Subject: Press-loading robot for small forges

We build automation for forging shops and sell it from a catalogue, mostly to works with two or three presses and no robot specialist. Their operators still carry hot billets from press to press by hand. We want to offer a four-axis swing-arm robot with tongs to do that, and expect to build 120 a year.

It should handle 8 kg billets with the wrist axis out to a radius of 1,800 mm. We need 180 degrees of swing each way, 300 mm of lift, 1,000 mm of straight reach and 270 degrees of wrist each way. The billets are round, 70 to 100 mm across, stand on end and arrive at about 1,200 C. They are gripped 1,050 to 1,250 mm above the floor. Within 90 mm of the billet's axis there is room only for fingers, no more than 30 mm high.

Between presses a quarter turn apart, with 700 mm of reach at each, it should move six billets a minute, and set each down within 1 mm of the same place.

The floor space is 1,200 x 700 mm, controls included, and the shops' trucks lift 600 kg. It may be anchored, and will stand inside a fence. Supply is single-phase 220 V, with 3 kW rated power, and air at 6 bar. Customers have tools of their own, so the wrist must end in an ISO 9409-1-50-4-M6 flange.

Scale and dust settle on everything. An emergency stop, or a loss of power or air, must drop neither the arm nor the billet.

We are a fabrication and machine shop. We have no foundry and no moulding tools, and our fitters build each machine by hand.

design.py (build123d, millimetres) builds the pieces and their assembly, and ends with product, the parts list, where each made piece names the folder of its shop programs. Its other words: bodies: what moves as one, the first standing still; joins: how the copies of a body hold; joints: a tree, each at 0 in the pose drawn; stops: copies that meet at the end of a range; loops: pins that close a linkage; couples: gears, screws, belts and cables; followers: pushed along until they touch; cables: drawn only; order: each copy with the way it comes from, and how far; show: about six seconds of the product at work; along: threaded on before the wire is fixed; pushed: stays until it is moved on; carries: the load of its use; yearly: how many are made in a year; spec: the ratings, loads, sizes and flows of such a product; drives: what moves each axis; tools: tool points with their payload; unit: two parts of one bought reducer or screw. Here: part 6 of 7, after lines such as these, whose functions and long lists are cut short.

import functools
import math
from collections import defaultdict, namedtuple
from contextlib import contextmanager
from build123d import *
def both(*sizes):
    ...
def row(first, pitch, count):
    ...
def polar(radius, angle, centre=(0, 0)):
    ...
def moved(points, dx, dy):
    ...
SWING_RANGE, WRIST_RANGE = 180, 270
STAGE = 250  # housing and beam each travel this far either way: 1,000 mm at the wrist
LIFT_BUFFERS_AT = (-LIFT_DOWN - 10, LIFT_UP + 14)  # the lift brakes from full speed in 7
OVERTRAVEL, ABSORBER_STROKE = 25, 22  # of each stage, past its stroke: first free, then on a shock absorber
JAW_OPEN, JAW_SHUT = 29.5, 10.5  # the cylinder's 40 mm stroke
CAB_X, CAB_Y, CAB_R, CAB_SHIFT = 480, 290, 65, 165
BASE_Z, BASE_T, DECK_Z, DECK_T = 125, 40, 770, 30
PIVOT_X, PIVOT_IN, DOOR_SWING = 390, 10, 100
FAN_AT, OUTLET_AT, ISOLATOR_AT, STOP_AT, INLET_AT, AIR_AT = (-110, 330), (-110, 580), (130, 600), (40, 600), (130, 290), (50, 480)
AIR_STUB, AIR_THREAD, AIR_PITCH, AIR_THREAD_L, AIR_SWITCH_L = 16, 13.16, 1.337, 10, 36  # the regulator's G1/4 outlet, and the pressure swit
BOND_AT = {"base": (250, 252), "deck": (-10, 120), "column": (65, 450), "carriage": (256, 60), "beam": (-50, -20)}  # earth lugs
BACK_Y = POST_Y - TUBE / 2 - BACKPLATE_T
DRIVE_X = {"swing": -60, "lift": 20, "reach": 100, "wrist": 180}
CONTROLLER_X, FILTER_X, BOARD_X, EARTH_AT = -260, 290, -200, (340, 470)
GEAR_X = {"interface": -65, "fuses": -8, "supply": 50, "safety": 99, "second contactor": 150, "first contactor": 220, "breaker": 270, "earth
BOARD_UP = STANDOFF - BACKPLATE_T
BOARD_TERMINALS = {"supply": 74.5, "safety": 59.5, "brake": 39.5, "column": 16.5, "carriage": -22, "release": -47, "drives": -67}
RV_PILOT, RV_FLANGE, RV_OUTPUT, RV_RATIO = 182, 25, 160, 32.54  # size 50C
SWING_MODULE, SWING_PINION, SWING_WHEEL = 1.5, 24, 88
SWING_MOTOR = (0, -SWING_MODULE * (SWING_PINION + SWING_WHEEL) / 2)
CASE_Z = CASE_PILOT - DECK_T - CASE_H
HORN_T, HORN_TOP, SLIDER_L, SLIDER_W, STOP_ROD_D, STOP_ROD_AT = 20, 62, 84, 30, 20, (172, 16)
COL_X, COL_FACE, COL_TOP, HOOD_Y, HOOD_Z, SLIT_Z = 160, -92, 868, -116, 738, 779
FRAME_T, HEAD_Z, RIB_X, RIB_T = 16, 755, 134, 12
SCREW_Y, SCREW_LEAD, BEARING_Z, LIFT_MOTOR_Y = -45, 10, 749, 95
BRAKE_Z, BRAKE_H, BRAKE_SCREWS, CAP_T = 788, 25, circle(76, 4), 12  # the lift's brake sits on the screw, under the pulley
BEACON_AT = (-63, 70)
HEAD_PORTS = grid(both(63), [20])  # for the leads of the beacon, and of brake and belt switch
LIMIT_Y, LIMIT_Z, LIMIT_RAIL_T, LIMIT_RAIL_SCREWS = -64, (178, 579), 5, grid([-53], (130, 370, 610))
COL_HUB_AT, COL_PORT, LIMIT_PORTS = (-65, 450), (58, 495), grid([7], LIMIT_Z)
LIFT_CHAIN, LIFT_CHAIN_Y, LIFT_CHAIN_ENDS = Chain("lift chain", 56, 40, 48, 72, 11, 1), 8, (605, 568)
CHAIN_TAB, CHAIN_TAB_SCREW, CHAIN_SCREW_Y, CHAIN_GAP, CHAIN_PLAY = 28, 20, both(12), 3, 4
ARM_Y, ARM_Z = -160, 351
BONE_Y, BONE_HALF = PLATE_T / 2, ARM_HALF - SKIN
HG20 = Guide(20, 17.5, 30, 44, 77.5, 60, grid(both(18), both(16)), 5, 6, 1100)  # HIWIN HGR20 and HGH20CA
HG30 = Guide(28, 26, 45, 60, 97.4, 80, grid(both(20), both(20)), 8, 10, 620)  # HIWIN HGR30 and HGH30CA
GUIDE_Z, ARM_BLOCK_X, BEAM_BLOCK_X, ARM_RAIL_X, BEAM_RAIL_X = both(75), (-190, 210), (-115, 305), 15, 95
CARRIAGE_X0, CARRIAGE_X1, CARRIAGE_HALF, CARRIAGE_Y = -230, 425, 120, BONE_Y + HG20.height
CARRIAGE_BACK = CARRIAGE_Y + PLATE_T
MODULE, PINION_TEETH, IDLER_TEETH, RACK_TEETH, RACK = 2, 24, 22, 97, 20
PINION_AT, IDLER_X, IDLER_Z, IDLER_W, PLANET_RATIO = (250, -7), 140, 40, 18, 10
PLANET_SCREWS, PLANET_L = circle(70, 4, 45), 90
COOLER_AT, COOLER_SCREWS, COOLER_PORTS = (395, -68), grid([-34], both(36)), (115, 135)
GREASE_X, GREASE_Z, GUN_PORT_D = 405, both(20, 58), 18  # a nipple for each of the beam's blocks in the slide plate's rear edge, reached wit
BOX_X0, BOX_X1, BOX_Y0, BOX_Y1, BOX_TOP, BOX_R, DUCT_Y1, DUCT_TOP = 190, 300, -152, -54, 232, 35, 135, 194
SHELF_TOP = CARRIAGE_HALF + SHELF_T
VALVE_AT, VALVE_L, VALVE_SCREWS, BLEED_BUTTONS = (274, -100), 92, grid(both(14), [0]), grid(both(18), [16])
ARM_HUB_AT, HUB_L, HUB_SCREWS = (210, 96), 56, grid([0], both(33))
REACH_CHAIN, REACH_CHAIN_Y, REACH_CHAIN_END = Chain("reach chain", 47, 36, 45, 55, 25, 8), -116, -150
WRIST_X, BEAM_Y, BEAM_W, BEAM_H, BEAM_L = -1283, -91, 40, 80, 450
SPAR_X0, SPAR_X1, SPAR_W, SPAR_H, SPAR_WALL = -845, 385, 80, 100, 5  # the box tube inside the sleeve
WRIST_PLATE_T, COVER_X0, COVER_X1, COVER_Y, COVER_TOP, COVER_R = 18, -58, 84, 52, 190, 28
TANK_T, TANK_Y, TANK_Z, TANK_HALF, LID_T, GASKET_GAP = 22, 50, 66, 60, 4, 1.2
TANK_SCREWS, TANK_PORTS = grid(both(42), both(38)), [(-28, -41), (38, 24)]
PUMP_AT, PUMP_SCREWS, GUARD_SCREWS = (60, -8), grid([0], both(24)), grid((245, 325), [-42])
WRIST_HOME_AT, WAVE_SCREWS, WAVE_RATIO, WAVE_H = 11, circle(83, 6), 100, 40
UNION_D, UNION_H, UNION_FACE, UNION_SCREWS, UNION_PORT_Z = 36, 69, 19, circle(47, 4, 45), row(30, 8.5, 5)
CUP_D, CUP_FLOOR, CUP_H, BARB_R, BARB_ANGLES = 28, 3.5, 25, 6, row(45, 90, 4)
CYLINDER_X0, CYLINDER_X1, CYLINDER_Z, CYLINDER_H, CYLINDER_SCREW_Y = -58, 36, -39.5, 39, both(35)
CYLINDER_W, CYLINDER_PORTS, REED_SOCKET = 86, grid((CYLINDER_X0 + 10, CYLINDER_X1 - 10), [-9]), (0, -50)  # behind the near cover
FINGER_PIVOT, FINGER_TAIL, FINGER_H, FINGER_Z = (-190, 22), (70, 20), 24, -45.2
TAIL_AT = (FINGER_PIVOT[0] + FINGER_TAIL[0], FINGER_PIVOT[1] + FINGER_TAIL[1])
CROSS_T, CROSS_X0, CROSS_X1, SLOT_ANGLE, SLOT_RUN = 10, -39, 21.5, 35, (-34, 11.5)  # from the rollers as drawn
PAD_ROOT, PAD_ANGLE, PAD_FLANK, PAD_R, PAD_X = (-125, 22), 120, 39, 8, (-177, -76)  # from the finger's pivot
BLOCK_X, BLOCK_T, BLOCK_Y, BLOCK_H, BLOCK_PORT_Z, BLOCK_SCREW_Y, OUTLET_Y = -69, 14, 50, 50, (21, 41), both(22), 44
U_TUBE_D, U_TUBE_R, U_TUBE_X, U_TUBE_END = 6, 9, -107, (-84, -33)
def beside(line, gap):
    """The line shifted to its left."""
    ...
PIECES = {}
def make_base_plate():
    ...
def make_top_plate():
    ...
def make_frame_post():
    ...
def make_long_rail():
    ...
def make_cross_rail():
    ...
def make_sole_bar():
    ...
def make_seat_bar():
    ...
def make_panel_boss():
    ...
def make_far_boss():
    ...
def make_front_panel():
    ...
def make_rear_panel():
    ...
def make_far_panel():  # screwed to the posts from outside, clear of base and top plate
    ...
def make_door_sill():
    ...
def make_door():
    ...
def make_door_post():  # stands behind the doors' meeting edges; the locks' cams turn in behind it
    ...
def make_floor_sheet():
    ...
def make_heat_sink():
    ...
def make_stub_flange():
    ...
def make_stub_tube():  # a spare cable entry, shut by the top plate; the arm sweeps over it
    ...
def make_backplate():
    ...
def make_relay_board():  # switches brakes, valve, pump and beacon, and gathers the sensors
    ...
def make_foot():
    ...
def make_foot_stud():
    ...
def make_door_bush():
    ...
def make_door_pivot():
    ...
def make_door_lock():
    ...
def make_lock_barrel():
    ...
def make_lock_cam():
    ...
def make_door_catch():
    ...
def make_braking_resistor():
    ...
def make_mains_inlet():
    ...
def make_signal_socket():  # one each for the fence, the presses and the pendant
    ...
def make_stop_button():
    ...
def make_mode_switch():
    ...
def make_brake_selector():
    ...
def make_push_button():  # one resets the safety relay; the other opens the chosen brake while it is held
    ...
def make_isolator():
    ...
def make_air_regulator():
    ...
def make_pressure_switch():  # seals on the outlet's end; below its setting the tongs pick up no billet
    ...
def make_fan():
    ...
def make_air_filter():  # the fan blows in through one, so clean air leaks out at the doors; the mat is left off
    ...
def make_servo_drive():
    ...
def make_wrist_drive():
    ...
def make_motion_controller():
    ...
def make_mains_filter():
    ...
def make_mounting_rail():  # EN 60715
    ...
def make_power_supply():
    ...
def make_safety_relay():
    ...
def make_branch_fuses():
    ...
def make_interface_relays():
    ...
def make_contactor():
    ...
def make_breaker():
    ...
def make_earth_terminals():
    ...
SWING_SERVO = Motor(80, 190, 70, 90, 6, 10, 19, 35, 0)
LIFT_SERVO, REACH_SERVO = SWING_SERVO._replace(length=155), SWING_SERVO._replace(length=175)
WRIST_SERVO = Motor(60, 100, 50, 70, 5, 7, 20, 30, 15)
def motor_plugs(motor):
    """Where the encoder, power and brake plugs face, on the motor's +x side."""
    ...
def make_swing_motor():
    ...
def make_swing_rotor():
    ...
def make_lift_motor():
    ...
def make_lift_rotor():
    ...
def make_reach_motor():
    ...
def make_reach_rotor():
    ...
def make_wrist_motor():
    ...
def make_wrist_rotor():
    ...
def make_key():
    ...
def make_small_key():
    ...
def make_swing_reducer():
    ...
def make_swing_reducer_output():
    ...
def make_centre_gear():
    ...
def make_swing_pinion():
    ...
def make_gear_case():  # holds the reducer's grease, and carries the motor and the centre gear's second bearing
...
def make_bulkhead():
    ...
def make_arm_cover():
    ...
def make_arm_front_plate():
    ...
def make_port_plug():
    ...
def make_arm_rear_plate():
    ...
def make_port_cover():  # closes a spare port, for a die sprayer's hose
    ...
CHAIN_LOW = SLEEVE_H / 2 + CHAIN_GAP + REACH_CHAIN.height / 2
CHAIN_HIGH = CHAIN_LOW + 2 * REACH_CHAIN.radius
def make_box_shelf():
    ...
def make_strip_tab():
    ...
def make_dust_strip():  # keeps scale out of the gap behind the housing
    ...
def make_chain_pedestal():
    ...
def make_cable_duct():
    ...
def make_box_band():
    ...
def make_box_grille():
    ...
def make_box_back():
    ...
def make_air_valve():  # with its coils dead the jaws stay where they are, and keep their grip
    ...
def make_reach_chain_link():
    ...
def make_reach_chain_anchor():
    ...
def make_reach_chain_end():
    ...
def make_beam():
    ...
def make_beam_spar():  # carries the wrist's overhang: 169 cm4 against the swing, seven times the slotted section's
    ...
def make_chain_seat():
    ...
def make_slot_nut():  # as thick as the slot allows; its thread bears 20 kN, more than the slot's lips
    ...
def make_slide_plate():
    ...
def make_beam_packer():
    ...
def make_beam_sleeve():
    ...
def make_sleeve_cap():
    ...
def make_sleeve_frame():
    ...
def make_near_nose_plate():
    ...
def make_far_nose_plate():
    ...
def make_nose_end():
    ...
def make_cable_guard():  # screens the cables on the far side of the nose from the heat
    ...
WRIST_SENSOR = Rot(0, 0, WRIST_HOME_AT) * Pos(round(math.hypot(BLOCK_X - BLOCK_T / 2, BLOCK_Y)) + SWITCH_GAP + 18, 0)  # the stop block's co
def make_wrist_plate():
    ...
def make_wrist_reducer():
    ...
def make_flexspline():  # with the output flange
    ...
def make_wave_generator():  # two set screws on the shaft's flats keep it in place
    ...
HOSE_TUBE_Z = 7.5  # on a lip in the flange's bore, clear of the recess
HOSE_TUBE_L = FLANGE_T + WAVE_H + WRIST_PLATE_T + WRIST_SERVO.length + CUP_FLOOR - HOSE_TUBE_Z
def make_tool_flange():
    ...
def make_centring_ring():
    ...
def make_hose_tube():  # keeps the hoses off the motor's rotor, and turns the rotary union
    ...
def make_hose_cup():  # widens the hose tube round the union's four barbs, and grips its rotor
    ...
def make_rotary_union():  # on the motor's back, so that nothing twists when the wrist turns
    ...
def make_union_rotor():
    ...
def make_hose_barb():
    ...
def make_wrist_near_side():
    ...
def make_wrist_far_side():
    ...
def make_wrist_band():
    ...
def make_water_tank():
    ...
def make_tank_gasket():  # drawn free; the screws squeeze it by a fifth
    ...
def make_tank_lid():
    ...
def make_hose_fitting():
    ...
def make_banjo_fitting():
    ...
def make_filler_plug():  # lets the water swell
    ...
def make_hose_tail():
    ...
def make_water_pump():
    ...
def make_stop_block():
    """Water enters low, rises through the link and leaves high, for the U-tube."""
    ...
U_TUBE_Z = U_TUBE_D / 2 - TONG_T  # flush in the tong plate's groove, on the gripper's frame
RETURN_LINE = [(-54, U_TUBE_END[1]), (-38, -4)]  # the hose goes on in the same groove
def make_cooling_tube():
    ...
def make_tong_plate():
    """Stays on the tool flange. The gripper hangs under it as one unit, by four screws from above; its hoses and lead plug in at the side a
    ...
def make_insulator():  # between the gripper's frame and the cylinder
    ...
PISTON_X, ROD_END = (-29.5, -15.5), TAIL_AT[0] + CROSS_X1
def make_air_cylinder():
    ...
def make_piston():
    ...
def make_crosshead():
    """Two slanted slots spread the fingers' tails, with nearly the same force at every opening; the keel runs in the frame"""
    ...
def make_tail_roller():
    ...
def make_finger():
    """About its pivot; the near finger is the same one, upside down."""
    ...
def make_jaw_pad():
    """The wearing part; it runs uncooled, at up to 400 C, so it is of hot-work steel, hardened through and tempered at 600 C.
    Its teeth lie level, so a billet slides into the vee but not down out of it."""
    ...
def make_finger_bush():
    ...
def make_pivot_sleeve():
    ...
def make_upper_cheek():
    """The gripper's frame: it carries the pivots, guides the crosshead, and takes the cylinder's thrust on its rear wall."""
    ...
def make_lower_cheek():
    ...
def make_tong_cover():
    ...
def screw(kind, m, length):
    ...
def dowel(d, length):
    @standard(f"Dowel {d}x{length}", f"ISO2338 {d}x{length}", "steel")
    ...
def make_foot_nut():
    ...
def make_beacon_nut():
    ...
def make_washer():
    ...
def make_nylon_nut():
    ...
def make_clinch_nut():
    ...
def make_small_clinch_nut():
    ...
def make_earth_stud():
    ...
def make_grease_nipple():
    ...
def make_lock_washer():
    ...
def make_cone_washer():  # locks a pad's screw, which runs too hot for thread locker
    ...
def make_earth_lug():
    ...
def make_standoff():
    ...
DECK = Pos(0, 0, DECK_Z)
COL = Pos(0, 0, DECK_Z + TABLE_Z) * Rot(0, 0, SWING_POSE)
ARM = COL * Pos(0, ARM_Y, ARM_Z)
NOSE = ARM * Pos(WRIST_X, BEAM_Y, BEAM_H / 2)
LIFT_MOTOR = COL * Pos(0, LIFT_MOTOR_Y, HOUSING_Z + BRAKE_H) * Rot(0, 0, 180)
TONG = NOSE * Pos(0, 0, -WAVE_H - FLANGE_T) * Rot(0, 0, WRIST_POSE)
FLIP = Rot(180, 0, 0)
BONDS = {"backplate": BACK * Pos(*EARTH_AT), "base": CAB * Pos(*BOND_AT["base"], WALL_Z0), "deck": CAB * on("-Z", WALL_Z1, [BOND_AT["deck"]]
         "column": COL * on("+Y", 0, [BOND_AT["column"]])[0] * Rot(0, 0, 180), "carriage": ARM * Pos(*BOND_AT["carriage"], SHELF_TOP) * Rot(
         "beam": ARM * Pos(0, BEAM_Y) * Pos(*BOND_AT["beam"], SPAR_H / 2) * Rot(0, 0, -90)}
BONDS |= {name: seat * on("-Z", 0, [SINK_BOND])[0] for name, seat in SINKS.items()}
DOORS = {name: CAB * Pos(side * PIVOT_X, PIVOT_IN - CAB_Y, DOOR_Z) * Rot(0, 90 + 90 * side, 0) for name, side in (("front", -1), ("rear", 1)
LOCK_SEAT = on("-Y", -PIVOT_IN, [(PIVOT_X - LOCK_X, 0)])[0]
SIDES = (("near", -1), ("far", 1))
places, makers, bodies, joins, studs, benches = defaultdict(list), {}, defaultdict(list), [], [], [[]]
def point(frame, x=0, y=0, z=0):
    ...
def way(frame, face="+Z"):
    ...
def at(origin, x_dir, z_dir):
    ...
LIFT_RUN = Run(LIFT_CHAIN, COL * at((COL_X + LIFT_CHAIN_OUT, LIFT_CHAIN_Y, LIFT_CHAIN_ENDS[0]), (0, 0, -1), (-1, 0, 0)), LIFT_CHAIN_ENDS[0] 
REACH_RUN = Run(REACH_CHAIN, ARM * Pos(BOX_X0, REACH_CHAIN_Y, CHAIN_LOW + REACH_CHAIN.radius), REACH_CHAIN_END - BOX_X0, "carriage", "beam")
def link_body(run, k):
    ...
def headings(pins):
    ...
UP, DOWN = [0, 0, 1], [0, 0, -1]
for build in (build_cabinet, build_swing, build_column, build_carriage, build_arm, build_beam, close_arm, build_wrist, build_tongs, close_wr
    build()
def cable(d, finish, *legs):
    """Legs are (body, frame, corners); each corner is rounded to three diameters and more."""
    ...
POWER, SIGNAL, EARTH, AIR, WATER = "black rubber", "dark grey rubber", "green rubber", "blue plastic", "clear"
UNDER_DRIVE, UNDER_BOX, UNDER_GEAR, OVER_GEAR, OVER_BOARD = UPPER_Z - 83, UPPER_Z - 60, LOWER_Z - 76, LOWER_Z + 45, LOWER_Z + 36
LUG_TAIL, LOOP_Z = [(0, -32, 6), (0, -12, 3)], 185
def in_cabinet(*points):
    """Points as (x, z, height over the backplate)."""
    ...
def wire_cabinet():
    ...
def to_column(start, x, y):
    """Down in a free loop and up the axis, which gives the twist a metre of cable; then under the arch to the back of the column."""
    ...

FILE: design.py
def in_chain(run, across, out):
    """From pin to pin; each point rides on its link."""
    line = beside(chain_pins(run.chain, run.end), -out)
    return [(link_body(run, k), run.frame, [(x, across, z)]) for k, (x, z) in enumerate(line) if k >= run.chain.straight]

def over_lift_chain(x, y, across, out):
    """Out through the grommet, and over the chain."""
    r, inner = LIFT_CHAIN.radius + out, COL_X + LIFT_CHAIN_OUT
    port, v = (COL_PORT[0] + across, COL_PORT[1] + out), LIFT_CHAIN_Y + across
    return [("column", COL, [(x, y + 34, 400), (x + 30, *port), (inner - r, *port), (inner - r, v, LIFT_CHAIN_ENDS[0] - 45)]), *in_chain(LIFT_RUN, -across, out)], inner + r, v - ARM_Y


def over_reach_chain(across, out):
    return [("carriage", ARM, [(BOX_X0 + 22, REACH_CHAIN_Y + across, CHAIN_HIGH + out)]), *in_chain(REACH_RUN, across, out)]


def to_wrist(across, out, y, z):
    """Through the reach chain, back along the top of the spar, down its far side, and past the nose."""
    turn, lane = REACH_CHAIN_END + 60 + out, (17 + across, SPAR_H / 2 + 8.5 + out * 0.8)
    return [*over_reach_chain(across, out),
            ("beam", ARM * Pos(0, BEAM_Y), [(turn, REACH_CHAIN_Y - BEAM_Y + across, CHAIN_LOW - out), (turn, *lane), (-500, *lane), (-600, y + 2, lane[1]), (-720, y, BEAM_H / 2 + z)]),
            ("beam", NOSE, [(135, y, z)])]


def wire_axes():
    front = lambda axis, z, k: [(DRIVE_X[axis], z, 170), (DRIVE_X[axis], z, BACK_Y + 5 + 12 * k)]
    plug = lambda motor, k, out: (motor_plugs(motor)[k][0] + out, 0, motor_plugs(motor)[k][2])
    swing_motor = DECK * Pos(*SWING_MOTOR, CASE_Z) * Rot(0, 0, -90)
    reach_motor = ARM * at((PINION_AT[0], CARRIAGE_BACK + PLANET_L, PINION_AT[1]), (1, 0, 0), (0, -1, 0))
    wrist_motor = NOSE * Pos(0, 0, WRIST_PLATE_T) * FLIP
    board = lambda dx: [(BOARD_X + dx, OVER_BOARD + 2, BOARD_UP + 6), (BOARD_X + dx, 400, BOARD_UP + 6), (BOARD_X + dx, 400, 110)]
    swing_brake, lift_brake, reach_brake, wrist_brake = (board(BOARD_TERMINALS["brake"] + dx) for dx in row(7.5, -5, 4))
    for k, (d, finish) in enumerate(((6, SIGNAL), (8, POWER), (5, POWER))):  # encoder, power, brake
        z, out = plug(SWING_SERVO, k, 0)[2] + DECK_Z + CASE_Z, BACK_Y - SWING_MOTOR[1] + 95
        start = [(DRIVE_X["swing"], z, 170), (DRIVE_X["swing"], z, out)] if k < 2 else [*swing_brake, (-90, 420, 150), (-90, 420, out), (-90, z, out)]
        cable(d, finish, in_cabinet(*start), ("cabinet", swing_motor, [plug(SWING_SERVO, k, 43), plug(SWING_SERVO, k, 0)]))
        start, in_tube, in_link = (front("reach", 520 + 14 * k, k), (14, 10 - 10 * k), (13, 5 - 10 * k)) if k < 2 else (reach_brake, (-4.5, 10), (6.5, 0))
        lifted, x, y = over_lift_chain(*in_tube, *in_link)
        cable(d, finish, *to_column(start, *in_tube), *lifted, ("carriage", ARM, [(x, y, 110)]), ("carriage", reach_motor, [(90, 50, plug(REACH_SERVO, k, 0)[2]), plug(REACH_SERVO, k, 38), plug(REACH_SERVO, k, 0)]))
    for k, (d, finish) in enumerate(((6, SIGNAL), (8, POWER))):
        z = plug(LIFT_SERVO, k, 0)[2] + HOUSING_Z + BRAKE_H
        cable(d, finish, *to_column(front("lift", 590 + 14 * k, k), -14, 10 - 10 * k), ("column", COL, [(-14, 44 - 10 * k, 380), (-84 - 10 * k, LIFT_MOTOR_Y, 520), (-84 - 10 * k, LIFT_MOTOR_Y, z)]), ("column", LIFT_MOTOR, [plug(LIFT_SERVO, k, 0)]))
    (x, y), z = HEAD_PORTS[1], BRAKE_SEAT + 12
    cable(5, POWER, *to_column(lift_brake, -14, -10), ("column", COL, [(-14, 24, 560), (x, y - 3, 700), (x, y - 3, z), (x, SCREW_Y + 22, z), (*polar(42, 30, (0, SCREW_Y)), z)]))
    lifted, x, y = over_lift_chain(0, 17, 6.5, 9)
    z = WRIST_PLATE_T - plug(WRIST_SERVO, 1, 0)[2] + 5.5
    cable(4, POWER, *to_column(wrist_brake, 0, 17), *lifted, ("carriage", ARM, [(x, y, 184), (270, y, 184), (270, -40, 184), (262, REACH_CHAIN_Y - 9, CHAIN_HIGH - 0.5)]),
          *to_wrist(-9, -0.5, 43, 9), ("beam", NOSE, [(64, 38, 10), (64, 38, z), (64, 0, z), (plug(WRIST_SERVO, 1, 0)[0], 0, z)]))
    for k, finish in enumerate((SIGNAL, POWER)):
        lifted, x, y = over_lift_chain(4.5, 10 - 10 * k, 0, 5 - 10 * k)
        z = WRIST_PLATE_T - plug(WRIST_SERVO, k, 0)[2]
        cable(6, finish, *to_column(front("wrist", 492 + 14 * k, k), 4.5, 10 - 10 * k), *lifted, ("carriage", ARM, [(x, y, 176 - 8 * k), (262 - 8 * k, y, 176 - 8 * k), (262 - 8 * k, -40, 176 - 8 * k), (262 - 8 * k, REACH_CHAIN_Y - 12 + 8 * k, CHAIN_HIGH + 4)]),
              *to_wrist(-12 + 8 * k, 4, 47, 4 - 6.5 * k), ("beam", NOSE, [(70 - 8 * k, 44, 8), (70 - 8 * k, 44, z), (70 - 8 * k, 0, z)]), ("beam", wrist_motor, [plug(WRIST_SERVO, k, 0)]))
    x, z = COL_HUB_AT
    cable(6, SIGNAL, *to_column(board(BOARD_TERMINALS["column"]), -4.5, -10), ("column", COL, [(-4.5, 24, 250), (x, 14, 360), (x, 14, z - HUB_L / 2)]))
    cable(3.5, SIGNAL, ("column", COL, [(x, 14, z + HUB_L / 2), (x, 14, 700), (*HEAD_PORTS[0], 740), (*HEAD_PORTS[0], 820), (*BEACON_AT, 838), (*BEACON_AT, COL_TOP - 12)]))
    port, (tail_x, tail_y, tail_z) = (HEAD_PORTS[1][0], HEAD_PORTS[1][1] + 3), point(COL.inverse() * LIFT_MOTOR * BELT_SWITCH, -9, -9, 14)
    cable(3.5, SIGNAL, ("column", COL, [(x + 8, 14, z + HUB_L / 2), (x + 8, 14, 600), (*port, 700), (*port, tail_z - 18), (tail_x, port[1] - 6, tail_z), (tail_x, tail_y, tail_z)]))
    for k, limit in enumerate(LIMIT_Z):
        cable(3.5, SIGNAL, ("column", COL, [(-174, LIMIT_Y + 36, limit), (-174, 7, limit), (-149, 7, limit), (-149, 40, z - 12 + 24 * k), (-100, 40, z - 12 + 24 * k), (-95, 12, z - 12 + 24 * k), (x - 13, 12, z - 12 + 24 * k)]))
    hub_x, hub_y = ARM_HUB_AT
    lifted, x, y = over_lift_chain(14, -10, -13, -5)
    cable(7, SIGNAL, *to_column(board(BOARD_TERMINALS["carriage"]), 14, -10), *lifted, ("carriage", ARM, [(x, y, 160), (hub_x, y, 160), (hub_x, hub_y + 10, 175), (hub_x, hub_y + 10, SHELF_TOP + 20)]))
    lifted, x, y = over_lift_chain(4.5, -10, -13, 5)
    air = [(CAB_X - AIR_STUB - AIR_SWITCH_L, AIR_AT[1], BACK_Y - AIR_AT[0]), (330, AIR_AT[1], BACK_Y - AIR_AT[0]), (260, 470, BACK_Y + 5)]
    cable(6, AIR, *to_column(air, 4.5, -10), *lifted, ("carriage", ARM, [(x, y, 148), (VALVE_AT[0], y, 148), (VALVE_AT[0], VALVE_AT[1] + VALVE_L / 2, 148)]))
    cable(3.5, SIGNAL, ("carriage", ARM, [(hub_x + 13, hub_y - 12, 142), (240, hub_y - 12, 142), (240, -50, 142), (252, -92, 146), (VALVE_AT[0] - 9, -92, 146)]))
    to_hub = lambda k: [(246 - 5 * k, 146, 100), (246 - 5 * k, 146, 139), (246 - 5 * k, hub_y + 8 * k, 139), (hub_x + 13, hub_y + 8 * k, 139)]
    for k, x in enumerate(SWITCH_HOLE_X):
        cable(3.5, SIGNAL, ("carriage", ARM, [(x, CARRIAGE_Y, 0), (x, 85, 0), (x, 85, 60), *to_hub(k)]))
    x, z = COOLER_AT
    cable(3.5, SIGNAL, ("carriage", ARM, [(x + 16, 146, z + 60), (x + 16, 146, 45), (300, 146, 45), *to_hub(2)]))
    # the earth, from link to link
    start = [(GEAR_X["earth"] - 16, OVER_GEAR, 24), (GEAR_X["earth"] - 16, 385, 24), (GEAR_X["earth"] - 16, 385, BACK_Y + 5)]
    cable(4, EARTH, *to_column(start, -4.5, 0), ("column", COL, [(-4.5, 34, 300)]), ("column", BONDS["column"], [(0, -70, 20), *LUG_TAIL]))
    lifted, x, y = over_lift_chain(BOND_AT["column"][0] + 30, 0, -6.5, 0)
    cable(4, EARTH, ("column", BONDS["column"], [(0, -12, 3), (0, -85, 6), (0, -85, 34)]), *lifted, ("carriage", ARM, [(x, y, 140), (290, y, 140)]), ("carriage", BONDS["carriage"], [(0, -34, 5), (0, -12, 3)]))
    cable(4, EARTH, ("carriage", BONDS["carriage"], [(0, -12, 3), (0, -34, 5)]), ("carriage", ARM, [(290, -40, 160), (246, REACH_CHAIN_Y + 1.5, CHAIN_HIGH + 4)]), *over_reach_chain(1.5, 4),
          ("beam", ARM, [(REACH_CHAIN_END + 35, REACH_CHAIN_Y + 1.5, CHAIN_LOW - 4)]), ("beam", BONDS["beam"], LUG_TAIL))


def wire_wrist():
    hub_x, hub_y = ARM_HUB_AT
    box = lambda k, across: ("carriage", ARM, [(hub_x - 8 + 8 * k, hub_y - 12, SHELF_TOP + 20), (hub_x - 8 + 8 * k, hub_y - 12, 180), (232 + 5 * k, -60, 180), (232 + 5 * k, REACH_CHAIN_Y + across, CHAIN_HIGH - 5)])

    def to_union(x, y, port):
        z = WRIST_PLATE_T + WRIST_SERVO.length + UNION_PORT_Z[port]
        return "beam", NOSE, [(x, y, z), (*polar(UNION_D / 2, math.degrees(math.atan2(y, x))), z)]

    face = HOSE_TUBE_Z + HOSE_TUBE_L - CUP_FLOOR + UNION_FACE

    def from_union(barb, *rest):
        """From a barb down the hose tube, which turns with the tongs."""
        wide, close = (polar(r, BARB_ANGLES[barb]) for r in (BARB_R, 3.8))
        return "tongs", TONG, [(*wide, face - 2.5), (*wide, face - 9), (*close, face - 17), (*close, rest[0][2]), *rest]

    cable(3.5, SIGNAL, box(0, 12), *to_wrist(12, -5, 42, -11.5), ("beam", NOSE * WRIST_SENSOR, [(-9, 26, -14), (-9, 9, -14)]))
    cable(3.5, SIGNAL, box(1, 6), *to_wrist(6, -5, 40, 5), ("beam", NOSE, [(78, 40, 8), (78, 40, 40), (PUMP_AT[0] + 12, 25, 44), (PUMP_AT[0] + 8, PUMP_AT[1] + 12, 44)]))
    cable(3, SIGNAL, box(2, 0), *to_wrist(0, -5, 40, 1), ("beam", NOSE, [(54, 40, 4)]), to_union(54, 40, 4))
    cable(3, SIGNAL, ("tongs", TONG, [(0, 0, face + 5), (0, 0, -15), (*REED_SOCKET, -15), (*REED_SOCKET, CYLINDER_Z)]))
    for port, side in enumerate((-1, 1)):
        y = VALVE_AT[1] - 6 + 8 * side
        cable(4, AIR, ("carriage", ARM, [(VALVE_AT[0], y, SHELF_TOP + 28), (VALVE_AT[0], y, CHAIN_HIGH + 4)]), *to_wrist(9 + 3 * side, 4, 47, -10.25 + 2.25 * side), ("beam", NOSE, [(47, 43 + 3 * side, -6)]), to_union(47, 43 + 3 * side, port))
        (x, z), out = CYLINDER_PORTS[port], -CYLINDER_W / 2 - 12
        cable(4, AIR, from_union(port - 1, (4.5 * side, out + 7, -15.5), (4.5 * side, out - 6, -31), (4.5 * side, out - 6, CYLINDER_Z + z), (x - side, out, CYLINDER_Z + z)))
    # water: tank, pump, union, stop block, U-tube, union, cooler, tank
    (suck_y, suck_z), (back_y, back_z) = moved(TANK_PORTS, 0, TANK_Z)
    x, y = PUMP_AT
    cable(4, WATER, ("beam", NOSE, [(COVER_X0 + 3, suck_y, suck_z), (-46, suck_y, suck_z), (-32, -38, suck_z + 4), (10, -38, 42), (x, -42, 64), (x, y - 16, 64)]))
    cable(4, WATER, ("beam", NOSE, [(x, y - 10, WRIST_PLATE_T + 54)]), to_union(x, y - 10, 2))
    cable(4, WATER, from_union(1, (BLOCK_X + 22, 0, -12), (BLOCK_X + 1, 0, -12)))
    cable(4, WATER, from_union(2, *((*p, U_TUBE_Z) for p in RETURN_LINE[::-1]), (U_TUBE_END[0] + 5, U_TUBE_END[1], U_TUBE_Z)))
    ends = [("beam", NOSE, [(54, 46, 0)]), to_union(54, 46, 3)], [("beam", NOSE, [(76, 46, -2), (76, 46, back_z), (-10, back_y, back_z), (COVER_X0 + 3, back_y, back_z)])]
    for k, (port, end) in enumerate(zip(COOLER_PORTS, ends)):
        x, y, lane, across = COOLER_AT[0] - 10, CARRIAGE_BACK + port, 282 + 6 * k, -6 - 6 * k
        cable(4, WATER, ("carriage", ARM, [(x, y, COOLER_AT[1] + 68), (x, y, 60), (lane, y, 60), (lane, y, 168), (lane, -40, 168), (lane - 20, REACH_CHAIN_Y + across, CHAIN_HIGH - 5)]), *to_wrist(across, -5, 40, -3 - 4.5 * k), *end)


def pipe_grease():
    """From the slide plate's four outlets to the beam's blocks; the front lines go round the rack's end to elbows."""
    y, joint_y, reach = 12 - CARRIAGE_Y, 6 - CARRIAGE_Y, HG20.length / 2 + 10
    for z in GREASE_Z:
        level, ahead = math.copysign(GUIDE_Z[1], z), BEAM_BLOCK_X[0] - reach
        rest = [(ahead - 12, y + 1, z), (ahead - 12, y + 1, 0.65 * level), (ahead + 3, y - 2, 0.82 * level), (ahead + 3, joint_y, level)]
        if z in GREASE_Z[2:]:
            rest = [(GREASE_X - 10, y, z), (GREASE_X - 24, joint_y, z), (GREASE_X - 40, joint_y, level), (BEAM_BLOCK_X[1] + reach, joint_y, level)]
        cable(4, "clear", ("beam", ARM, [(GREASE_X - 1, y, z), *rest]))


wire_cabinet()
wire_axes()
wire_wrist()
pipe_grease()

if __name__ == "__main__":
    assembly = Compound(children=[
        *[spot * make_base_plate() for spot in places["Base plate"]],  # Base plate
        *[spot * make_floor_sheet() for spot in places["Floor sheet"]],  # Floor sheet
        *[spot * make_foot() for spot in places["Foot"]],  # Foot
        *[spot * make_foot_stud() for spot in places["Foot stud"]],  # Foot stud
        *[spot * make_foot_nut() for spot in places["Foot nut"]],  # Foot nut
        *[spot * make_sole_bar() for spot in places["Sole bar"]],  # Sole bar
        *[spot * make_frame_post() for spot in places["Frame post"]],  # Frame post
        *[spot * make_far_boss() for spot in places["Far boss"]],  # Far boss
        *[spot * make_cross_rail() for spot in places["Cross rail"]],  # Cross rail
        *[spot * make_panel_boss() for spot in places["Panel boss"]],  # Panel boss
        *[spot * make_long_rail() for spot in places["Long rail"]],  # Long rail
        *[spot * make_seat_bar() for spot in places["Seat bar"]],  # Seat bar
        *[spot * make_door_catch() for spot in places["Door catch"]],  # Door catch
        *[spot * make_door_post() for spot in places["Door post"]],  # Door post
        *[spot * make_lock_washer() for spot in places["Lock washer"]],  # Lock washer
        *[spot * make_earth_lug() for spot in places["Earth lug"]],  # Earth lug
        *[spot * make_backplate() for spot in places["Backplate"]],  # Backplate
        *[spot * make_standoff() for spot in places["Standoff"]],  # Standoff
        *[spot * make_relay_board() for spot in places["Relay board"]],  # Relay board
        *[spot * make_servo_drive() for spot in places["Servo drive"]],  # Servo drive
        *[spot * make_wrist_drive() for spot in places["Wrist drive"]],  # Wrist drive
        *[spot * make_motion_controller() for spot in places["Motion controller"]],  # Motion controller
        *[spot * make_mains_filter() for spot in places["Mains filter"]],  # Mains filter
        *[spot * make_mounting_rail() for spot in places["Mounting rail"]],  # Mounting rail
        *[spot * make_interface_relays() for spot in places["Interface relays"]],  # Interface relays
        *[spot * make_branch_fuses() for spot in places["Branch fuses"]],  # Branch fuses
        *[spot * make_power_supply() for spot in places["Power supply"]],  # Power supply
        *[spot * make_safety_relay() for spot in places["Safety relay"]],  # Safety relay
        *[spot * make_contactor() for spot in places["Contactor"]],  # Contactor
        *[spot * make_breaker() for spot in places["Breaker"]],  # Breaker
        *[spot * make_earth_terminals() for spot in places["Earth terminals"]],  # Earth terminals
        *[spot * make_top_plate() for spot in places["Top plate"]],  # Top plate
        *[spot * make_swing_reducer() for spot in places["Swing reducer"]],  # Swing reducer
        *[spot * make_swing_reducer_output() for spot in places["Swing reducer output"]],  # Swing reducer output
        *[spot * make_centre_gear() for spot in places["Centre gear"]],  # Centre gear
        *[spot * make_centre_bearing_inner() for spot in places["Centre bearing inner"]],  # Centre bearing inner
        *[spot * make_centre_bearing_outer() for spot in places["Centre bearing outer"]],  # Centre bearing outer
        *[spot * make_reducer_seal() for spot in places["Reducer seal"]],  # Reducer seal
        *[spot * make_gear_case() for spot in places["Gear case"]],  # Gear case
        *[spot * make_case_seal() for spot in places["Case seal"]],  # Case seal
        *[spot * make_motor_seal() for spot in places["Motor seal"]],  # Motor seal
        *[spot * make_turntable_seal() for spot in places["Turntable seal"]],  # Turntable seal
        *[spot * make_lip_seal() for spot in places["Lip seal"]],  # Lip seal
        *[spot * make_grease_nipple() for spot in places["Grease nipple"]],  # Grease nipple
        *[spot * make_swing_motor() for spot in places["Swing motor"]],  # Swing motor
        *[spot * make_swing_rotor() for spot in places["Swing rotor"]],  # Swing rotor
        *[spot * make_key() for spot in places["Key"]],  # Key
        *[spot * make_swing_pinion() for spot in places["Swing pinion"]],  # Swing pinion
        *[spot * make_switch_bracket() for spot in places["Switch bracket"]],  # Switch bracket
        *[spot * make_proximity_switch() for spot in places["Proximity switch"]],  # Proximity switch
        *[spot * make_stop_rod() for spot in places["Stop rod"]],  # Stop rod
        *[spot * make_stop_slider() for spot in places["Stop slider"]],  # Stop slider
        *[spot * make_stop_holder() for spot in places["Stop holder"]],  # Stop holder
        *[spot * make_swing_absorber() for spot in places["Swing absorber"]],  # Swing absorber
        *[spot * make_swing_plunger() for spot in places["Swing plunger"]],  # Swing plunger
        *[spot * make_swing_absorber_nut() for spot in places["Swing absorber nut"]],  # Swing absorber nut
        *[spot * make_side_switch() for spot in places["Side switch"]],  # Side switch
        *[spot * make_turntable() for spot in places["Turntable"]],  # Turntable
        *[spot * make_cable_tube() for spot in places["Cable tube"]],  # Cable tube
        *[spot * make_stop_lug() for spot in places["Stop lug"]],  # Stop lug
        *[spot * make_labyrinth_ring() for spot in places["Labyrinth ring"]],  # Labyrinth ring
        *[spot * make_swing_dog() for spot in places["Swing dog"]],  # Swing dog
        *[spot * make_breather_plug() for spot in places["Breather plug"]],  # Breather plug
        *[spot * make_ring_wall() for spot in places["Ring wall"]],  # Ring wall
        *[spot * make_ring_lug() for spot in places["Ring lug"]],  # Ring lug
        *[spot * make_ring_lid() for spot in places["Ring lid"]],  # Ring lid
        *[spot * make_stub_flange() for spot in places["Stub flange"]],  # Stub flange
        *[spot * make_stub_tube() for spot in places["Stub tube"]],  # Stub tube
        *[spot * make_column_foot() for spot in places["Column foot"]],  # Column foot
        *[spot * make_column_plate() for spot in places["Column plate"]],  # Column plate
        *[spot * make_column_rib() for spot in places["Column rib"]],  # Column rib
        *[spot * make_column_head() for spot in places["Column head"]],  # Column head
        *[spot * make_steady_housing() for spot in places["Steady housing"]],  # Steady housing
        *[spot * make_lift_rail() for spot in places["Lift rail"]],  # Lift rail
        *[spot * make_lift_block() for spot in places["Lift block"]],  # Lift block
        *[spot * make_buffer() for spot in places["Buffer"]],  # Buffer
        *[spot * make_saddle() for spot in places["Saddle"]],  # Saddle
        *[spot * make_nut_bracket() for spot in places["Nut bracket"]],  # Nut bracket
        *[spot * make_ball_screw() for spot in places["Ball screw"]],  # Ball screw
        *[spot * make_ball_nut() for spot in places["Ball nut"]],  # Ball nut
        *[spot * make_steady_bearing_inner() for spot in places["Steady bearing inner"]],  # Steady bearing inner
        *[spot * make_steady_bearing_outer() for spot in places["Steady bearing outer"]],  # Steady bearing outer
        *[spot * make_bearing_housing() for spot in places["Bearing housing"]],  # Bearing housing
        *[spot * make_thrust_bearing_inner() for spot in places["Thrust bearing inner"]],  # Thrust bearing inner
        *[spot * make_thrust_bearing_outer() for spot in places["Thrust bearing outer"]],  # Thrust bearing outer
        *[spot * make_locknut() for spot in places["Locknut"]],  # Locknut
        *[spot * make_bearing_cap() for spot in places["Bearing cap"]],  # Bearing cap
        *[spot * make_small_key() for spot in places["Small key"]],  # Small key
        *[spot * make_lift_brake() for spot in places["Lift brake"]],  # Lift brake
        *[spot * make_brake_disc() for spot in places["Brake disc"]],  # Brake disc
        *[spot * make_screw_pulley() for spot in places["Screw pulley"]],  # Screw pulley
        *[spot * make_motor_riser() for spot in places["Motor riser"]],  # Motor riser
        *[spot * make_lift_motor() for spot in places["Lift motor"]],  # Lift motor
        *[spot * make_lift_rotor() for spot in places["Lift rotor"]],  # Lift rotor
        *[spot * make_motor_pulley() for spot in places["Motor pulley"]],  # Motor pulley
        *[spot * make_motor_plate() for spot in places["Motor plate"]],  # Motor plate
        *[spot * make_lift_belt() for spot in places["Lift belt"]],  # Lift belt
        *[spot * make_washer() for spot in places["Washer"]],  # Washer
        *[spot * make_belt_switch() for spot in places["Belt switch"]],  # Belt switch
        *[spot * make_distributor() for spot in places["Distributor"]],  # Distributor
        *[spot * make_face_cover() for spot in places["Face cover"]],  # Face cover
        *[spot * make_slot_brush() for spot in places["Slot brush"]],  # Slot brush
        *[spot * make_column_cap() for spot in places["Column cap"]],  # Column cap
        *[spot * make_front_side() for spot in places["Front side"]],  # Front side
        *[spot * make_small_clinch_nut() for spot in places["Small clinch nut"]],  # Small clinch nut
        *[spot * make_rear_side() for spot in places["Rear side"]],  # Rear side
        *[spot * make_beacon_base() for spot in places["Beacon base"]],  # Beacon base
        *[spot * make_beacon_lens() for spot in places["Beacon lens"]],  # Beacon lens
        *[spot * make_beacon_cap() for spot in places["Beacon cap"]],  # Beacon cap
        *[spot * make_beacon_nut() for spot in places["Beacon nut"]],  # Beacon nut
        *[spot * make_grommet() for spot in places["Grommet"]],  # Grommet
        *[spot * make_small_grommet() for spot in places["Small grommet"]],  # Small grommet
        *[spot * make_face_skirt() for spot in places["Face skirt"]],  # Face skirt
        *[spot * make_carriage_cheek() for spot in places["Carriage cheek"]],  # Carriage cheek
        *[spot * make_carriage_plate() for spot in places["Carriage plate"]],  # Carriage plate
        *[spot * make_rack_shim() for spot in places["Rack shim"]],  # Rack shim
        *[spot * make_doubling_rack() for spot in places["Doubling rack"]],  # Doubling rack
        *[spot * make_reach_striker() for spot in places["Reach striker"]],  # Reach striker
        *[spot * make_reach_reducer() for spot in places["Reach reducer"]],  # Reach reducer
        *[spot * make_reach_reducer_output() for spot in places["Reach reducer output"]],  # Reach reducer output
        *[spot * make_reach_reducer_input() for spot in places["Reach reducer input"]],  # Reach reducer input
        *[spot * make_reach_pinion() for spot in places["Reach pinion"]],  # Reach pinion
        *[spot * make_reach_motor() for spot in places["Reach motor"]],  # Reach motor
        *[spot * make_reach_rotor() for spot in places["Reach rotor"]],  # Reach rotor
        *[spot * make_chain_bracket() for spot in places["Chain bracket"]],  # Chain bracket
        *[spot * make_backbone() for spot in places["Backbone"]],  # Backbone
        *[spot * make_idler() for spot in places["Idler"]],  # Idler
        *[spot * make_idler_bearing_inner() for spot in places["Idler bearing inner"]],  # Idler bearing inner
        *[spot * make_idler_bearing_outer() for spot in places["Idler bearing outer"]],  # Idler bearing outer
        *[spot * make_idler_middle_spacer() for spot in places["Idler middle spacer"]],  # Idler middle spacer
        *[spot * make_idler_spacer() for spot in places["Idler spacer"]],  # Idler spacer
        *[spot * make_idler_pin() for spot in places["Idler pin"]],  # Idler pin
        *[spot * make_reach_rail() for spot in places["Reach rail"]],  # Reach rail
        *[spot * make_reach_block() for spot in places["Reach block"]],  # Reach block
        *[spot * make_drive_rack() for spot in places["Drive rack"]],  # Drive rack
        *[spot * make_switch_cam() for spot in places["Switch cam"]],  # Switch cam
        *[spot * make_reach_stop() for spot in places["Reach stop"]],  # Reach stop
        *[spot * make_shock_absorber() for spot in places["Shock absorber"]],  # Shock absorber
        *[spot * make_absorber_plunger() for spot in places["Absorber plunger"]],  # Absorber plunger
        *[spot * make_absorber_nut() for spot in places["Absorber nut"]],  # Absorber nut

        *[spot * make_bulkhead() for spot in places["Bulkhead"]],  # Bulkhead
        *[spot * make_water_cooler() for spot in places["Water cooler"]],  # Water cooler
        *[spot * make_lift_flag() for spot in places["Lift flag"]],  # Lift flag
        *[spot * make_beam() for spot in places["Beam"]],  # Beam
        *[spot * make_slot_nut() for spot in places["Slot nut"]],  # Slot nut
        *[spot * make_sleeve_cap() for spot in places["Sleeve cap"]],  # Sleeve cap
        *[spot * make_beam_packer() for spot in places["Beam packer"]],  # Beam packer
        *[spot * make_beam_spar() for spot in places["Beam spar"]],  # Beam spar
        *[spot * make_sleeve_frame() for spot in places["Sleeve frame"]],  # Sleeve frame
        *[spot * make_beam_sleeve() for spot in places["Beam sleeve"]],  # Beam sleeve
        *[spot * make_slide_plate() for spot in places["Slide plate"]],  # Slide plate
        *[spot * make_banjo_fitting() for spot in places["Banjo fitting"]],  # Banjo fitting
        *[spot * make_nose_end() for spot in places["Nose end"]],  # Nose end
        *[spot * make_near_nose_plate() for spot in places["Near nose plate"]],  # Near nose plate
        *[spot * make_far_nose_plate() for spot in places["Far nose plate"]],  # Far nose plate
        *[spot * make_box_shelf() for spot in places["Box shelf"]],  # Box shelf
        *[spot * make_chain_pedestal() for spot in places["Chain pedestal"]],  # Chain pedestal
        *[spot * make_air_valve() for spot in places["Air valve"]],  # Air valve
        *[spot * make_chain_seat() for spot in places["Chain seat"]],  # Chain seat
        *[spot * make_reach_chain_anchor() for spot in places["Reach chain anchor"]],  # Reach chain anchor
        *[spot * make_reach_chain_link() for spot in places["Reach chain link"]],  # Reach chain link
        *[spot * make_reach_chain_end() for spot in places["Reach chain end"]],  # Reach chain end
        *[spot * make_arm_cover() for spot in places["Arm cover"]],  # Arm cover
        *[spot * make_arm_front_plate() for spot in places["Arm front plate"]],  # Arm front plate
        *[spot * make_arm_rear_plate() for spot in places["Arm rear plate"]],  # Arm rear plate
        *[spot * make_port_plug() for spot in places["Port plug"]],  # Port plug
        *[spot * make_port_cover() for spot in places["Port cover"]],  # Port cover
        *[spot * make_strip_tab() for spot in places["Strip tab"]],  # Strip tab
        *[spot * make_dust_strip() for spot in places["Dust strip"]],  # Dust strip
        *[spot * make_lift_chain_anchor() for spot in places["Lift chain anchor"]],  # Lift chain anchor
        *[spot * make_lift_chain_link() for spot in places["Lift chain link"]],  # Lift chain link
        *[spot * make_lift_chain_end() for spot in places["Lift chain end"]],  # Lift chain end
        *[spot * make_nylon_nut() for spot in places["Nylon nut"]],  # Nylon nut
        *[spot * make_cable_duct() for spot in places["Cable duct"]],  # Cable duct
        *[spot * make_box_band() for spot in places["Box band"]],  # Box band
        *[spot * make_box_grille() for spot in places["Box grille"]],  # Box grille
        *[spot * make_box_back() for spot in places["Box back"]],  # Box back
        *[spot * make_wrist_plate() for spot in places["Wrist plate"]],  # Wrist plate
        *[spot * make_wrist_reducer() for spot in places["Wrist reducer"]],  # Wrist reducer
        *[spot * make_flexspline() for spot in places["Flexspline"]],  # Flexspline
        *[spot * make_wave_generator() for spot in places["Wave generator"]],  # Wave generator
        *[spot * make_wrist_motor() for spot in places["Wrist motor"]],  # Wrist motor
        *[spot * make_wrist_rotor() for spot in places["Wrist rotor"]],  # Wrist rotor
        *[spot * make_water_pump() for spot in places["Water pump"]],  # Water pump
        *[spot * make_cable_guard() for spot in places["Cable guard"]],  # Cable guard
        *[spot * make_tool_flange() for spot in places["Tool flange"]],  # Tool flange
        *[spot * make_centring_ring() for spot in places["Centring ring"]],  # Centring ring
        *[spot * make_rotary_union() for spot in places["Rotary union"]],  # Rotary union
        *[spot * make_union_rotor() for spot in places["Union rotor"]],  # Union rotor
        *[spot * make_hose_barb() for spot in places["Hose barb"]],  # Hose barb
        *[spot * make_hose_tube() for spot in places["Hose tube"]],  # Hose tube
        *[spot * make_hose_cup() for spot in places["Hose cup"]],  # Hose cup
        *[spot * make_tong_plate() for spot in places["Tong plate"]],  # Tong plate
        *[spot * make_stop_block() for spot in places["Stop block"]],  # Stop block
        *[spot * make_cooling_tube() for spot in places["Cooling tube"]],  # Cooling tube
        *[spot * make_hose_tail() for spot in places["Hose tail"]],  # Hose tail
        *[spot * make_upper_cheek() for spot in places["Upper cheek"]],  # Upper cheek
        *[spot * make_insulator() for spot in places["Insulator"]],  # Insulator
        *[spot * make_air_cylinder() for spot in places["Air cylinder"]],  # Air cylinder
        *[spot * make_piston() for spot in places["Piston"]],  # Piston
        *[spot * make_crosshead() for spot in places["Crosshead"]],  # Crosshead
        *[spot * make_tail_roller() for spot in places["Tail roller"]],  # Tail roller
        *[spot * make_finger() for spot in places["Finger"]],  # Finger
        *[spot * make_finger_bush() for spot in places["Finger bush"]],  # Finger bush
        *[spot * make_jaw_pad() for spot in places["Jaw pad"]],  # Jaw pad
        *[spot * make_cone_washer() for spot in places["Cone washer"]],  # Cone washer
        *[spot * make_pivot_sleeve() for spot in places["Pivot sleeve"]],  # Pivot sleeve
        *[spot * make_lower_cheek() for spot in places["Lower cheek"]],  # Lower cheek
        *[spot * make_tong_cover() for spot in places["Tong cover"]],  # Tong cover
        *[spot * make_wrist_band() for spot in places["Wrist band"]],  # Wrist band
        *[spot * make_wrist_near_side() for spot in places["Wrist near side"]],  # Wrist near side
        *[spot * make_wrist_far_side() for spot in places["Wrist far side"]],  # Wrist far side
        *[spot * make_tank_lid() for spot in places["Tank lid"]],  # Tank lid
        *[spot * make_hose_fitting() for spot in places["Hose fitting"]],  # Hose fitting
        *[spot * make_tank_gasket() for spot in places["Tank gasket"]],  # Tank gasket
        *[spot * make_water_tank() for spot in places["Water tank"]],  # Water tank
        *[spot * make_filler_plug() for spot in places["Filler plug"]],  # Filler plug
        *[spot * make_switch_rail() for spot in places["Switch rail"]],  # Switch rail
        *[spot * make_switch_hood() for spot in places["Switch hood"]],  # Switch hood
        *[spot * make_column_back() for spot in places["Column back"]],  # Column back
        *[spot * make_belt_cover() for spot in places["Belt cover"]],  # Belt cover
        *[spot * make_far_panel() for spot in places["Far panel"]],  # Far panel
        *[spot * make_earth_stud() for spot in places["Earth stud"]],  # Earth stud
        *[spot * make_door_sill() for spot in places["Door sill"]],  # Door sill
        *[spot * make_door_bush() for spot in places["Door bush"]],  # Door bush
        *[spot * make_door() for spot in places["Door"]],  # Door
        *[spot * make_clinch_nut() for spot in places["Clinch nut"]],  # Clinch nut
        *[spot * make_door_lock() for spot in places["Door lock"]],  # Door lock
        *[spot * make_lock_barrel() for spot in places["Lock barrel"]],  # Lock barrel
        *[spot * make_door_pivot() for spot in places["Door pivot"]],  # Door pivot
        *[spot * make_lock_cam() for spot in places["Lock cam"]],  # Lock cam
        *[spot * make_front_panel() for spot in places["Front panel"]],  # Front panel
        *[spot * make_heat_sink() for spot in places["Heat sink"]],  # Heat sink
        *[spot * make_braking_resistor() for spot in places["Braking resistor"]],  # Braking resistor
        *[spot * make_rear_panel() for spot in places["Rear panel"]],  # Rear panel
        *[spot * make_isolator() for spot in places["Isolator"]],  # Isolator
        *[spot * make_stop_button() for spot in places["Stop button"]],  # Stop button
        *[spot * make_mains_inlet() for spot in places["Mains inlet"]],  # Mains inlet
        *[spot * make_mode_switch() for spot in places["Mode switch"]],  # Mode switch
        *[spot * make_brake_selector() for spot in places["Brake selector"]],  # Brake selector
        *[spot * make_push_button() for spot in places["Push button"]],  # Push button
        *[spot * make_signal_socket() for spot in places["Signal socket"]],  # Signal socket
        *[spot * make_air_regulator() for spot in places["Air regulator"]],  # Air regulator
        *[spot * make_pressure_switch() for spot in places["Pressure switch"]],  # Pressure switch
        *[spot * make_fan() for spot in places["Fan"]],  # Fan
        *[spot * make_air_filter() for spot in places["Air filter"]],  # Air filter
        *[spot * screw("Button", 3, 5)() for spot in places["Button screw M3x5"]],  # Button screw M3x5
        *[spot * screw("Button", 3, 6)() for spot in places["Button screw M3x6"]],  # Button screw M3x6
        *[spot * screw("Button", 3, 8)() for spot in places["Button screw M3x8"]],  # Button screw M3x8
        *[spot * screw("Button", 4, 8)() for spot in places["Button screw M4x8"]],  # Button screw M4x8
        *[spot * screw("Button", 4, 10)() for spot in places["Button screw M4x10"]],  # Button screw M4x10
        *[spot * screw("Button", 4, 12)() for spot in places["Button screw M4x12"]],  # Button screw M4x12
        *[spot * screw("Button", 4, 16)() for spot in places["Button screw M4x16"]],  # Button screw M4x16
        *[spot * screw("Button", 4, 30)() for spot in places["Button screw M4x30"]],  # Button screw M4x30
        *[spot * screw("Button", 5, 8)() for spot in places["Button screw M5x8"]],  # Button screw M5x8
        *[spot * screw("Button", 6, 20)() for spot in places["Button screw M6x20"]],  # Button screw M6x20
        *[spot * screw("Button", 8, 16)() for spot in places["Button screw M8x16"]],  # Button screw M8x16
        *[spot * screw("Cap", 3, 8)() for spot in places["Cap screw M3x8"]],  # Cap screw M3x8
        *[spot * screw("Cap", 3, 16)() for spot in places["Cap screw M3x16"]],  # Cap screw M3x16
        *[spot * screw("Cap", 4, 10)() for spot in places["Cap screw M4x10"]],  # Cap screw M4x10
        *[spot * screw("Cap", 4, 12)() for spot in places["Cap screw M4x12"]],  # Cap screw M4x12
        *[spot * screw("Cap", 4, 14)() for spot in places["Cap screw M4x14"]],  # Cap screw M4x14
        *[spot * screw("Cap", 4, 16)() for spot in places["Cap screw M4x16"]],  # Cap screw M4x16
        *[spot * screw("Cap", 4, 20)() for spot in places["Cap screw M4x20"]],  # Cap screw M4x20
        *[spot * screw("Cap", 4, 25)() for spot in places["Cap screw M4x25"]],  # Cap screw M4x25
        *[spot * screw("Cap", 5, 12)() for spot in places["Cap screw M5x12"]],  # Cap screw M5x12
        *[spot * screw("Cap", 5, 16)() for spot in places["Cap screw M5x16"]],  # Cap screw M5x16
        *[spot * screw("Cap", 5, 20)() for spot in places["Cap screw M5x20"]],  # Cap screw M5x20
        *[spot * screw("Cap", 5, 25)() for spot in places["Cap screw M5x25"]],  # Cap screw M5x25
        *[spot * screw("Cap", 6, 12)() for spot in places["Cap screw M6x12"]],  # Cap screw M6x12
        *[spot * screw("Cap", 6, 16)() for spot in places["Cap screw M6x16"]],  # Cap screw M6x16
        *[spot * screw("Cap", 6, 20)() for spot in places["Cap screw M6x20"]],  # Cap screw M6x20
        *[spot * screw("Cap", 6, 25)() for spot in places["Cap screw M6x25"]],  # Cap screw M6x25
        *[spot * screw("Cap", 6, 30)() for spot in places["Cap screw M6x30"]],  # Cap screw M6x30
        *[spot * screw("Cap", 6, 35)() for spot in places["Cap screw M6x35"]],  # Cap screw M6x35
        *[spot * screw("Cap", 6, 50)() for spot in places["Cap screw M6x50"]],  # Cap screw M6x50
        *[spot * screw("Cap", 8, 16)() for spot in places["Cap screw M8x16"]],  # Cap screw M8x16
        *[spot * screw("Cap", 8, 20)() for spot in places["Cap screw M8x20"]],  # Cap screw M8x20
        *[spot * screw("Cap", 8, 25)() for spot in places["Cap screw M8x25"]],  # Cap screw M8x25
        *[spot * screw("Cap", 8, 30)() for spot in places["Cap screw M8x30"]],  # Cap screw M8x30
        *[spot * screw("Cap", 8, 50)() for spot in places["Cap screw M8x50"]],  # Cap screw M8x50
        *[spot * screw("Cap", 8, 55)() for spot in places["Cap screw M8x55"]],  # Cap screw M8x55
        *[spot * screw("Cap", 10, 25)() for spot in places["Cap screw M10x25"]],  # Cap screw M10x25
        *[spot * screw("Cap", 10, 30)() for spot in places["Cap screw M10x30"]],  # Cap screw M10x30
        *[spot * screw("Cap", 10, 40)() for spot in places["Cap screw M10x40"]],  # Cap screw M10x40
        *[spot * screw("Cap", 10, 50)() for spot in places["Cap screw M10x50"]],  # Cap screw M10x50
        *[spot * screw("Cap", 12, 35)() for spot in places["Cap screw M12x35"]],  # Cap screw M12x35
        *[spot * screw("Countersunk", 5, 20)() for spot in places["Countersunk screw M5x20"]],  # Countersunk screw M5x20
        *[spot * screw("Countersunk", 5, 25)() for spot in places["Countersunk screw M5x25"]],  # Countersunk screw M5x25
        *[spot * screw("Countersunk", 6, 20)() for spot in places["Countersunk screw M6x20"]],  # Countersunk screw M6x20
        *[spot * screw("Countersunk", 6, 40)() for spot in places["Countersunk screw M6x40"]],  # Countersunk screw M6x40
        *[spot * dowel(6, 12)() for spot in places["Dowel 6x12"]],  # Dowel 6x12
        *[spot * dowel(6, 14)() for spot in places["Dowel 6x14"]],  # Dowel 6x14
        *[spot * dowel(6, 40)() for spot in places["Dowel 6x40"]],  # Dowel 6x40
        *[spot * dowel(8, 24)() for spot in places["Dowel 8x24"]],  # Dowel 8x24
        *[spot * dowel(10, 28)() for spot in places["Dowel 10x28"]],  # Dowel 10x28
        *[spot * screw("Set", 3, 3)() for spot in places["Set screw M3x3"]],  # Set screw M3x3
        *[spot * screw("Set", 4, 6)() for spot in places["Set screw M4x6"]],  # Set screw M4x6
        *[spot * screw("Set", 5, 5)() for spot in places["Set screw M5x5"]],  # Set screw M5x5
        *[spot * screw("Set", 5, 6)() for spot in places["Set screw M5x6"]],  # Set screw M5x6
        *[spot * screw("Set", 5, 8)() for spot in places["Set screw M5x8"]],  # Set screw M5x8
        *[spot * screw("Set", 6, 6)() for spot in places["Set screw M6x6"]],  # Set screw M6x6
        *[spot * screw("Set", 6, 12)() for spot in places["Set screw M6x12"]],  # Set screw M6x12
        *[spot * screw("Set", 8, 8)() for spot in places["Set screw M8x8"]],  # Set screw M8x8
    ])

PER_MM = lambda teeth: 360 / (math.pi * MODULE * teeth)  # degrees of a pinion for each mm of its rack


def hinge(name, base, body, frame, spot=(0, 0, 0), face="+Z", **more):
    return {"name": name, "type": "hinge", "on": base, "moves": body, "at": point(frame, *spot), "axis": way(frame, face), **more}


def slide(name, base, body, frame, spot, face, travel):
    return {"name": name, "type": "slide", "on": base, "moves": body, "at": point(frame, *spot), "axis": way(frame, face), "range": travel}


@functools.cache
def chain_bends(run, travel=0):
    """The angle at each joint of a chain, when its moving end has gone so far toward the bend."""
    ways = [180, *headings(chain_pins(run.chain, run.end - travel))]
    return {link_body(run, k): ways[k + 1] - ways[k] for k in range(run.chain.links)}


def chain_hinges(run):
    pins, most = chain_pins(run.chain, run.end), chain_turn(run.chain) + CHAIN_PLAY
    return [hinge(name, link_body(run, k - 1), name, run.frame, (pins[k][0], 0, pins[k][1]), "-Y", range=[round(-1 - bend, 2), round(most - bend, 2)], limp=True)
            for k, (name, bend) in enumerate(chain_bends(run).items())]


def cycle(*moves):
    pose, steps = dict.fromkeys(("swing", "lift", "reach", "wrist", "grip"), 0), []
    for seconds, goal in moves:
        start, goal = pose, {**pose, **goal}
        count = math.ceil(max(1, abs(goal["reach"] - start["reach"]) / 14, abs(goal["lift"] - start["lift"]) / 30))
        clock = [seconds * math.acos(1 - 2 * k / count) / math.pi for k in range(count + 1)]
        for k in range(count):
            pose = {axis: start[axis] + (goal[axis] - start[axis]) * (k + 1) / count for axis in start}
            links = {name: bend - chain_bends(run)[name] for run, travel in ((LIFT_RUN, pose["lift"]), (REACH_RUN, 2 * pose["reach"]))
                     for k, (name, bend) in enumerate(chain_bends(run, travel).items()) if k not in (run.chain.straight, run.chain.links - 1)}
            steps.append({"move": {name: round(value, 3) for name, value in {**pose, **links}.items()}, "seconds": round(clock[k + 1] - clock[k], 3), "steady": count > 1})
    return steps


RUNS, REACH_END = (LIFT_RUN, REACH_RUN), STAGE + OVERTRAVEL
BILLET_X = FINGER_PIVOT[0] + PAD_ROOT[0] - 1.6  # where a billet of 90 seats in the vees

product = {
    "name": "Four-axis swing-arm forging robot",
    "yearly": 120,

    "pieces": {name: PIECES[name] for name in places},
    "bodies": dict(bodies),
    "joins": joins,
    "joints": [
        hinge("swing", "cabinet", "column", DECK, (0, 0, 20), range=[-SWING_RANGE, SWING_RANGE]),
        slide("lift", "column", "carriage", COL, (0, -FRAME_T - HG30.rail, ARM_Z), "+Z", list(LIFT_BUFFERS_AT)),  # the controller works between the switches, over 300
        slide("reach", "carriage", "arm", ARM, (0, BONE_Y + HG20.rail, 0), "-X", [-REACH_END, REACH_END]),  # between the switches: with the next, 1,000 at the wrist
        slide("reach, second stage", "arm", "beam", ARM, (BEAM_RAIL_X, -BONE_Y - HG20.rail, 0), "-X", [-REACH_END, REACH_END]),
        hinge("wrist", "beam", "tongs", NOSE, (0, 0, -31), range=[-WRIST_RANGE, WRIST_RANGE]),
        slide("grip", "tongs", "piston", TONG, (PISTON_X[0], 0, CYLINDER_Z), "-X", [-JAW_OPEN, JAW_SHUT]),
        *(hinge(f"{name} finger", "tongs", f"{name} finger", TONG, (FINGER_PIVOT[0], side * FINGER_PIVOT[1], FINGER_Z)) for name, side in SIDES),
        slide("stop slider", "cabinet", "stop slider", DECK * END_STOP, (STOP_ROD_AT[0], 0, STOP_ROD_AT[1]), "+Y", both(SLIDER_TRAVEL)),
        hinge("centre gear", "cabinet", "centre gear", DECK),
        hinge("swing rotor", "cabinet", "swing rotor", DECK, (*SWING_MOTOR, CASE_Z)),
        hinge("ball screw", "column", "ball screw", COL, (0, SCREW_Y, BEARING_Z + 14)),
        hinge("lift rotor", "column", "lift rotor", COL, (0, LIFT_MOTOR_Y, HOUSING_Z)),
        hinge("reach pinion", "carriage", "reach pinion", ARM, (PINION_AT[0], CARRIAGE_BACK, PINION_AT[1]), "+Y"),
        hinge("reach rotor", "carriage", "reach rotor", ARM, (PINION_AT[0], CARRIAGE_BACK + PLANET_L, PINION_AT[1]), "+Y"),
        hinge("idler", "arm", "idler", ARM, (IDLER_X, 0, IDLER_Z)),
        hinge("wrist rotor", "beam", "wrist rotor", NOSE, (0, 0, WRIST_PLATE_T)),
        # A key turns each lock's cam out from behind the door post; open, a door swings free
        *(hinge(f"{name} door", "cabinet", f"{name} door", door, face="-Z", range=[0, DOOR_SWING], holds_by="hand", after={f"{name} lock": 90}) for name, door in DOORS.items()),
        *(hinge(f"{name} lock", f"{name} door", f"{name} lock", door * LOCK_SEAT, range=[0, 90], holds_by=[f"Lock barrel-{k}", f"Door lock-{k}"]) for k, (name, door) in enumerate(DOORS.items(), 1)),
        *(joint for run in RUNS for joint in chain_hinges(run)),
    ],
    "loops": [
        *({"between": ["piston", f"{name} finger"], "type": "slot", "at": point(TONG, TAIL_AT[0], side * TAIL_AT[1], FINGER_Z), "axis": UP, "along": way(TONG * Rot(0, 0, side * SLOT_ANGLE), "+X")}
          for name, side in SIDES),
        *({"between": [link_body(run, run.chain.links - 1), run.moving], "at": point(run.frame, run.end, 0, -run.chain.radius), "axis": way(run.frame, "-Y")} for run in RUNS),
    ],
    "couples": [
        {"follows": "centre gear", "drive": "swing", "ratio": -RV_RATIO, "between": ["Centre gear-1", "Swing reducer output-1"], "unit": True},
        {"follows": "swing rotor", "drive": "centre gear", "ratio": -SWING_WHEEL / SWING_PINION, "between": ["Swing pinion-1", "Centre gear-1"]},
        {"follows": "ball screw", "drive": "lift", "ratio": -360 / SCREW_LEAD, "between": ["Ball screw-1", "Ball nut-1"], "unit": True},
        {"follows": "lift rotor", "drive": "ball screw", "between": ["Motor pulley-1", "Screw pulley-1"], "belt": "Lift belt-1"},
        {"follows": "reach pinion", "drive": "reach", "ratio": PER_MM(PINION_TEETH), "between": ["Reach pinion-1", "Drive rack-1"]},
        {"follows": "reach rotor", "drive": "reach pinion", "ratio": PLANET_RATIO, "between": ["Reach reducer input-1", "Reach reducer output-1"], "unit": True},
        {"follows": "idler", "drive": "reach", "ratio": -PER_MM(IDLER_TEETH), "between": ["Idler-1", "Doubling rack-1"]},
        {"follows": "reach, second stage", "drive": "idler", "ratio": -1 / PER_MM(IDLER_TEETH), "between": ["Doubling rack-2", "Idler-1"]},
        {"follows": "wrist rotor", "drive": "wrist", "ratio": -WAVE_RATIO, "between": ["Wave generator-1", "Flexspline-1"], "unit": True},
    ],
    "followers": [{"joint": "stop slider", "between": ["Stop slider-1", "Stop lug-1"], "pushed": True}],
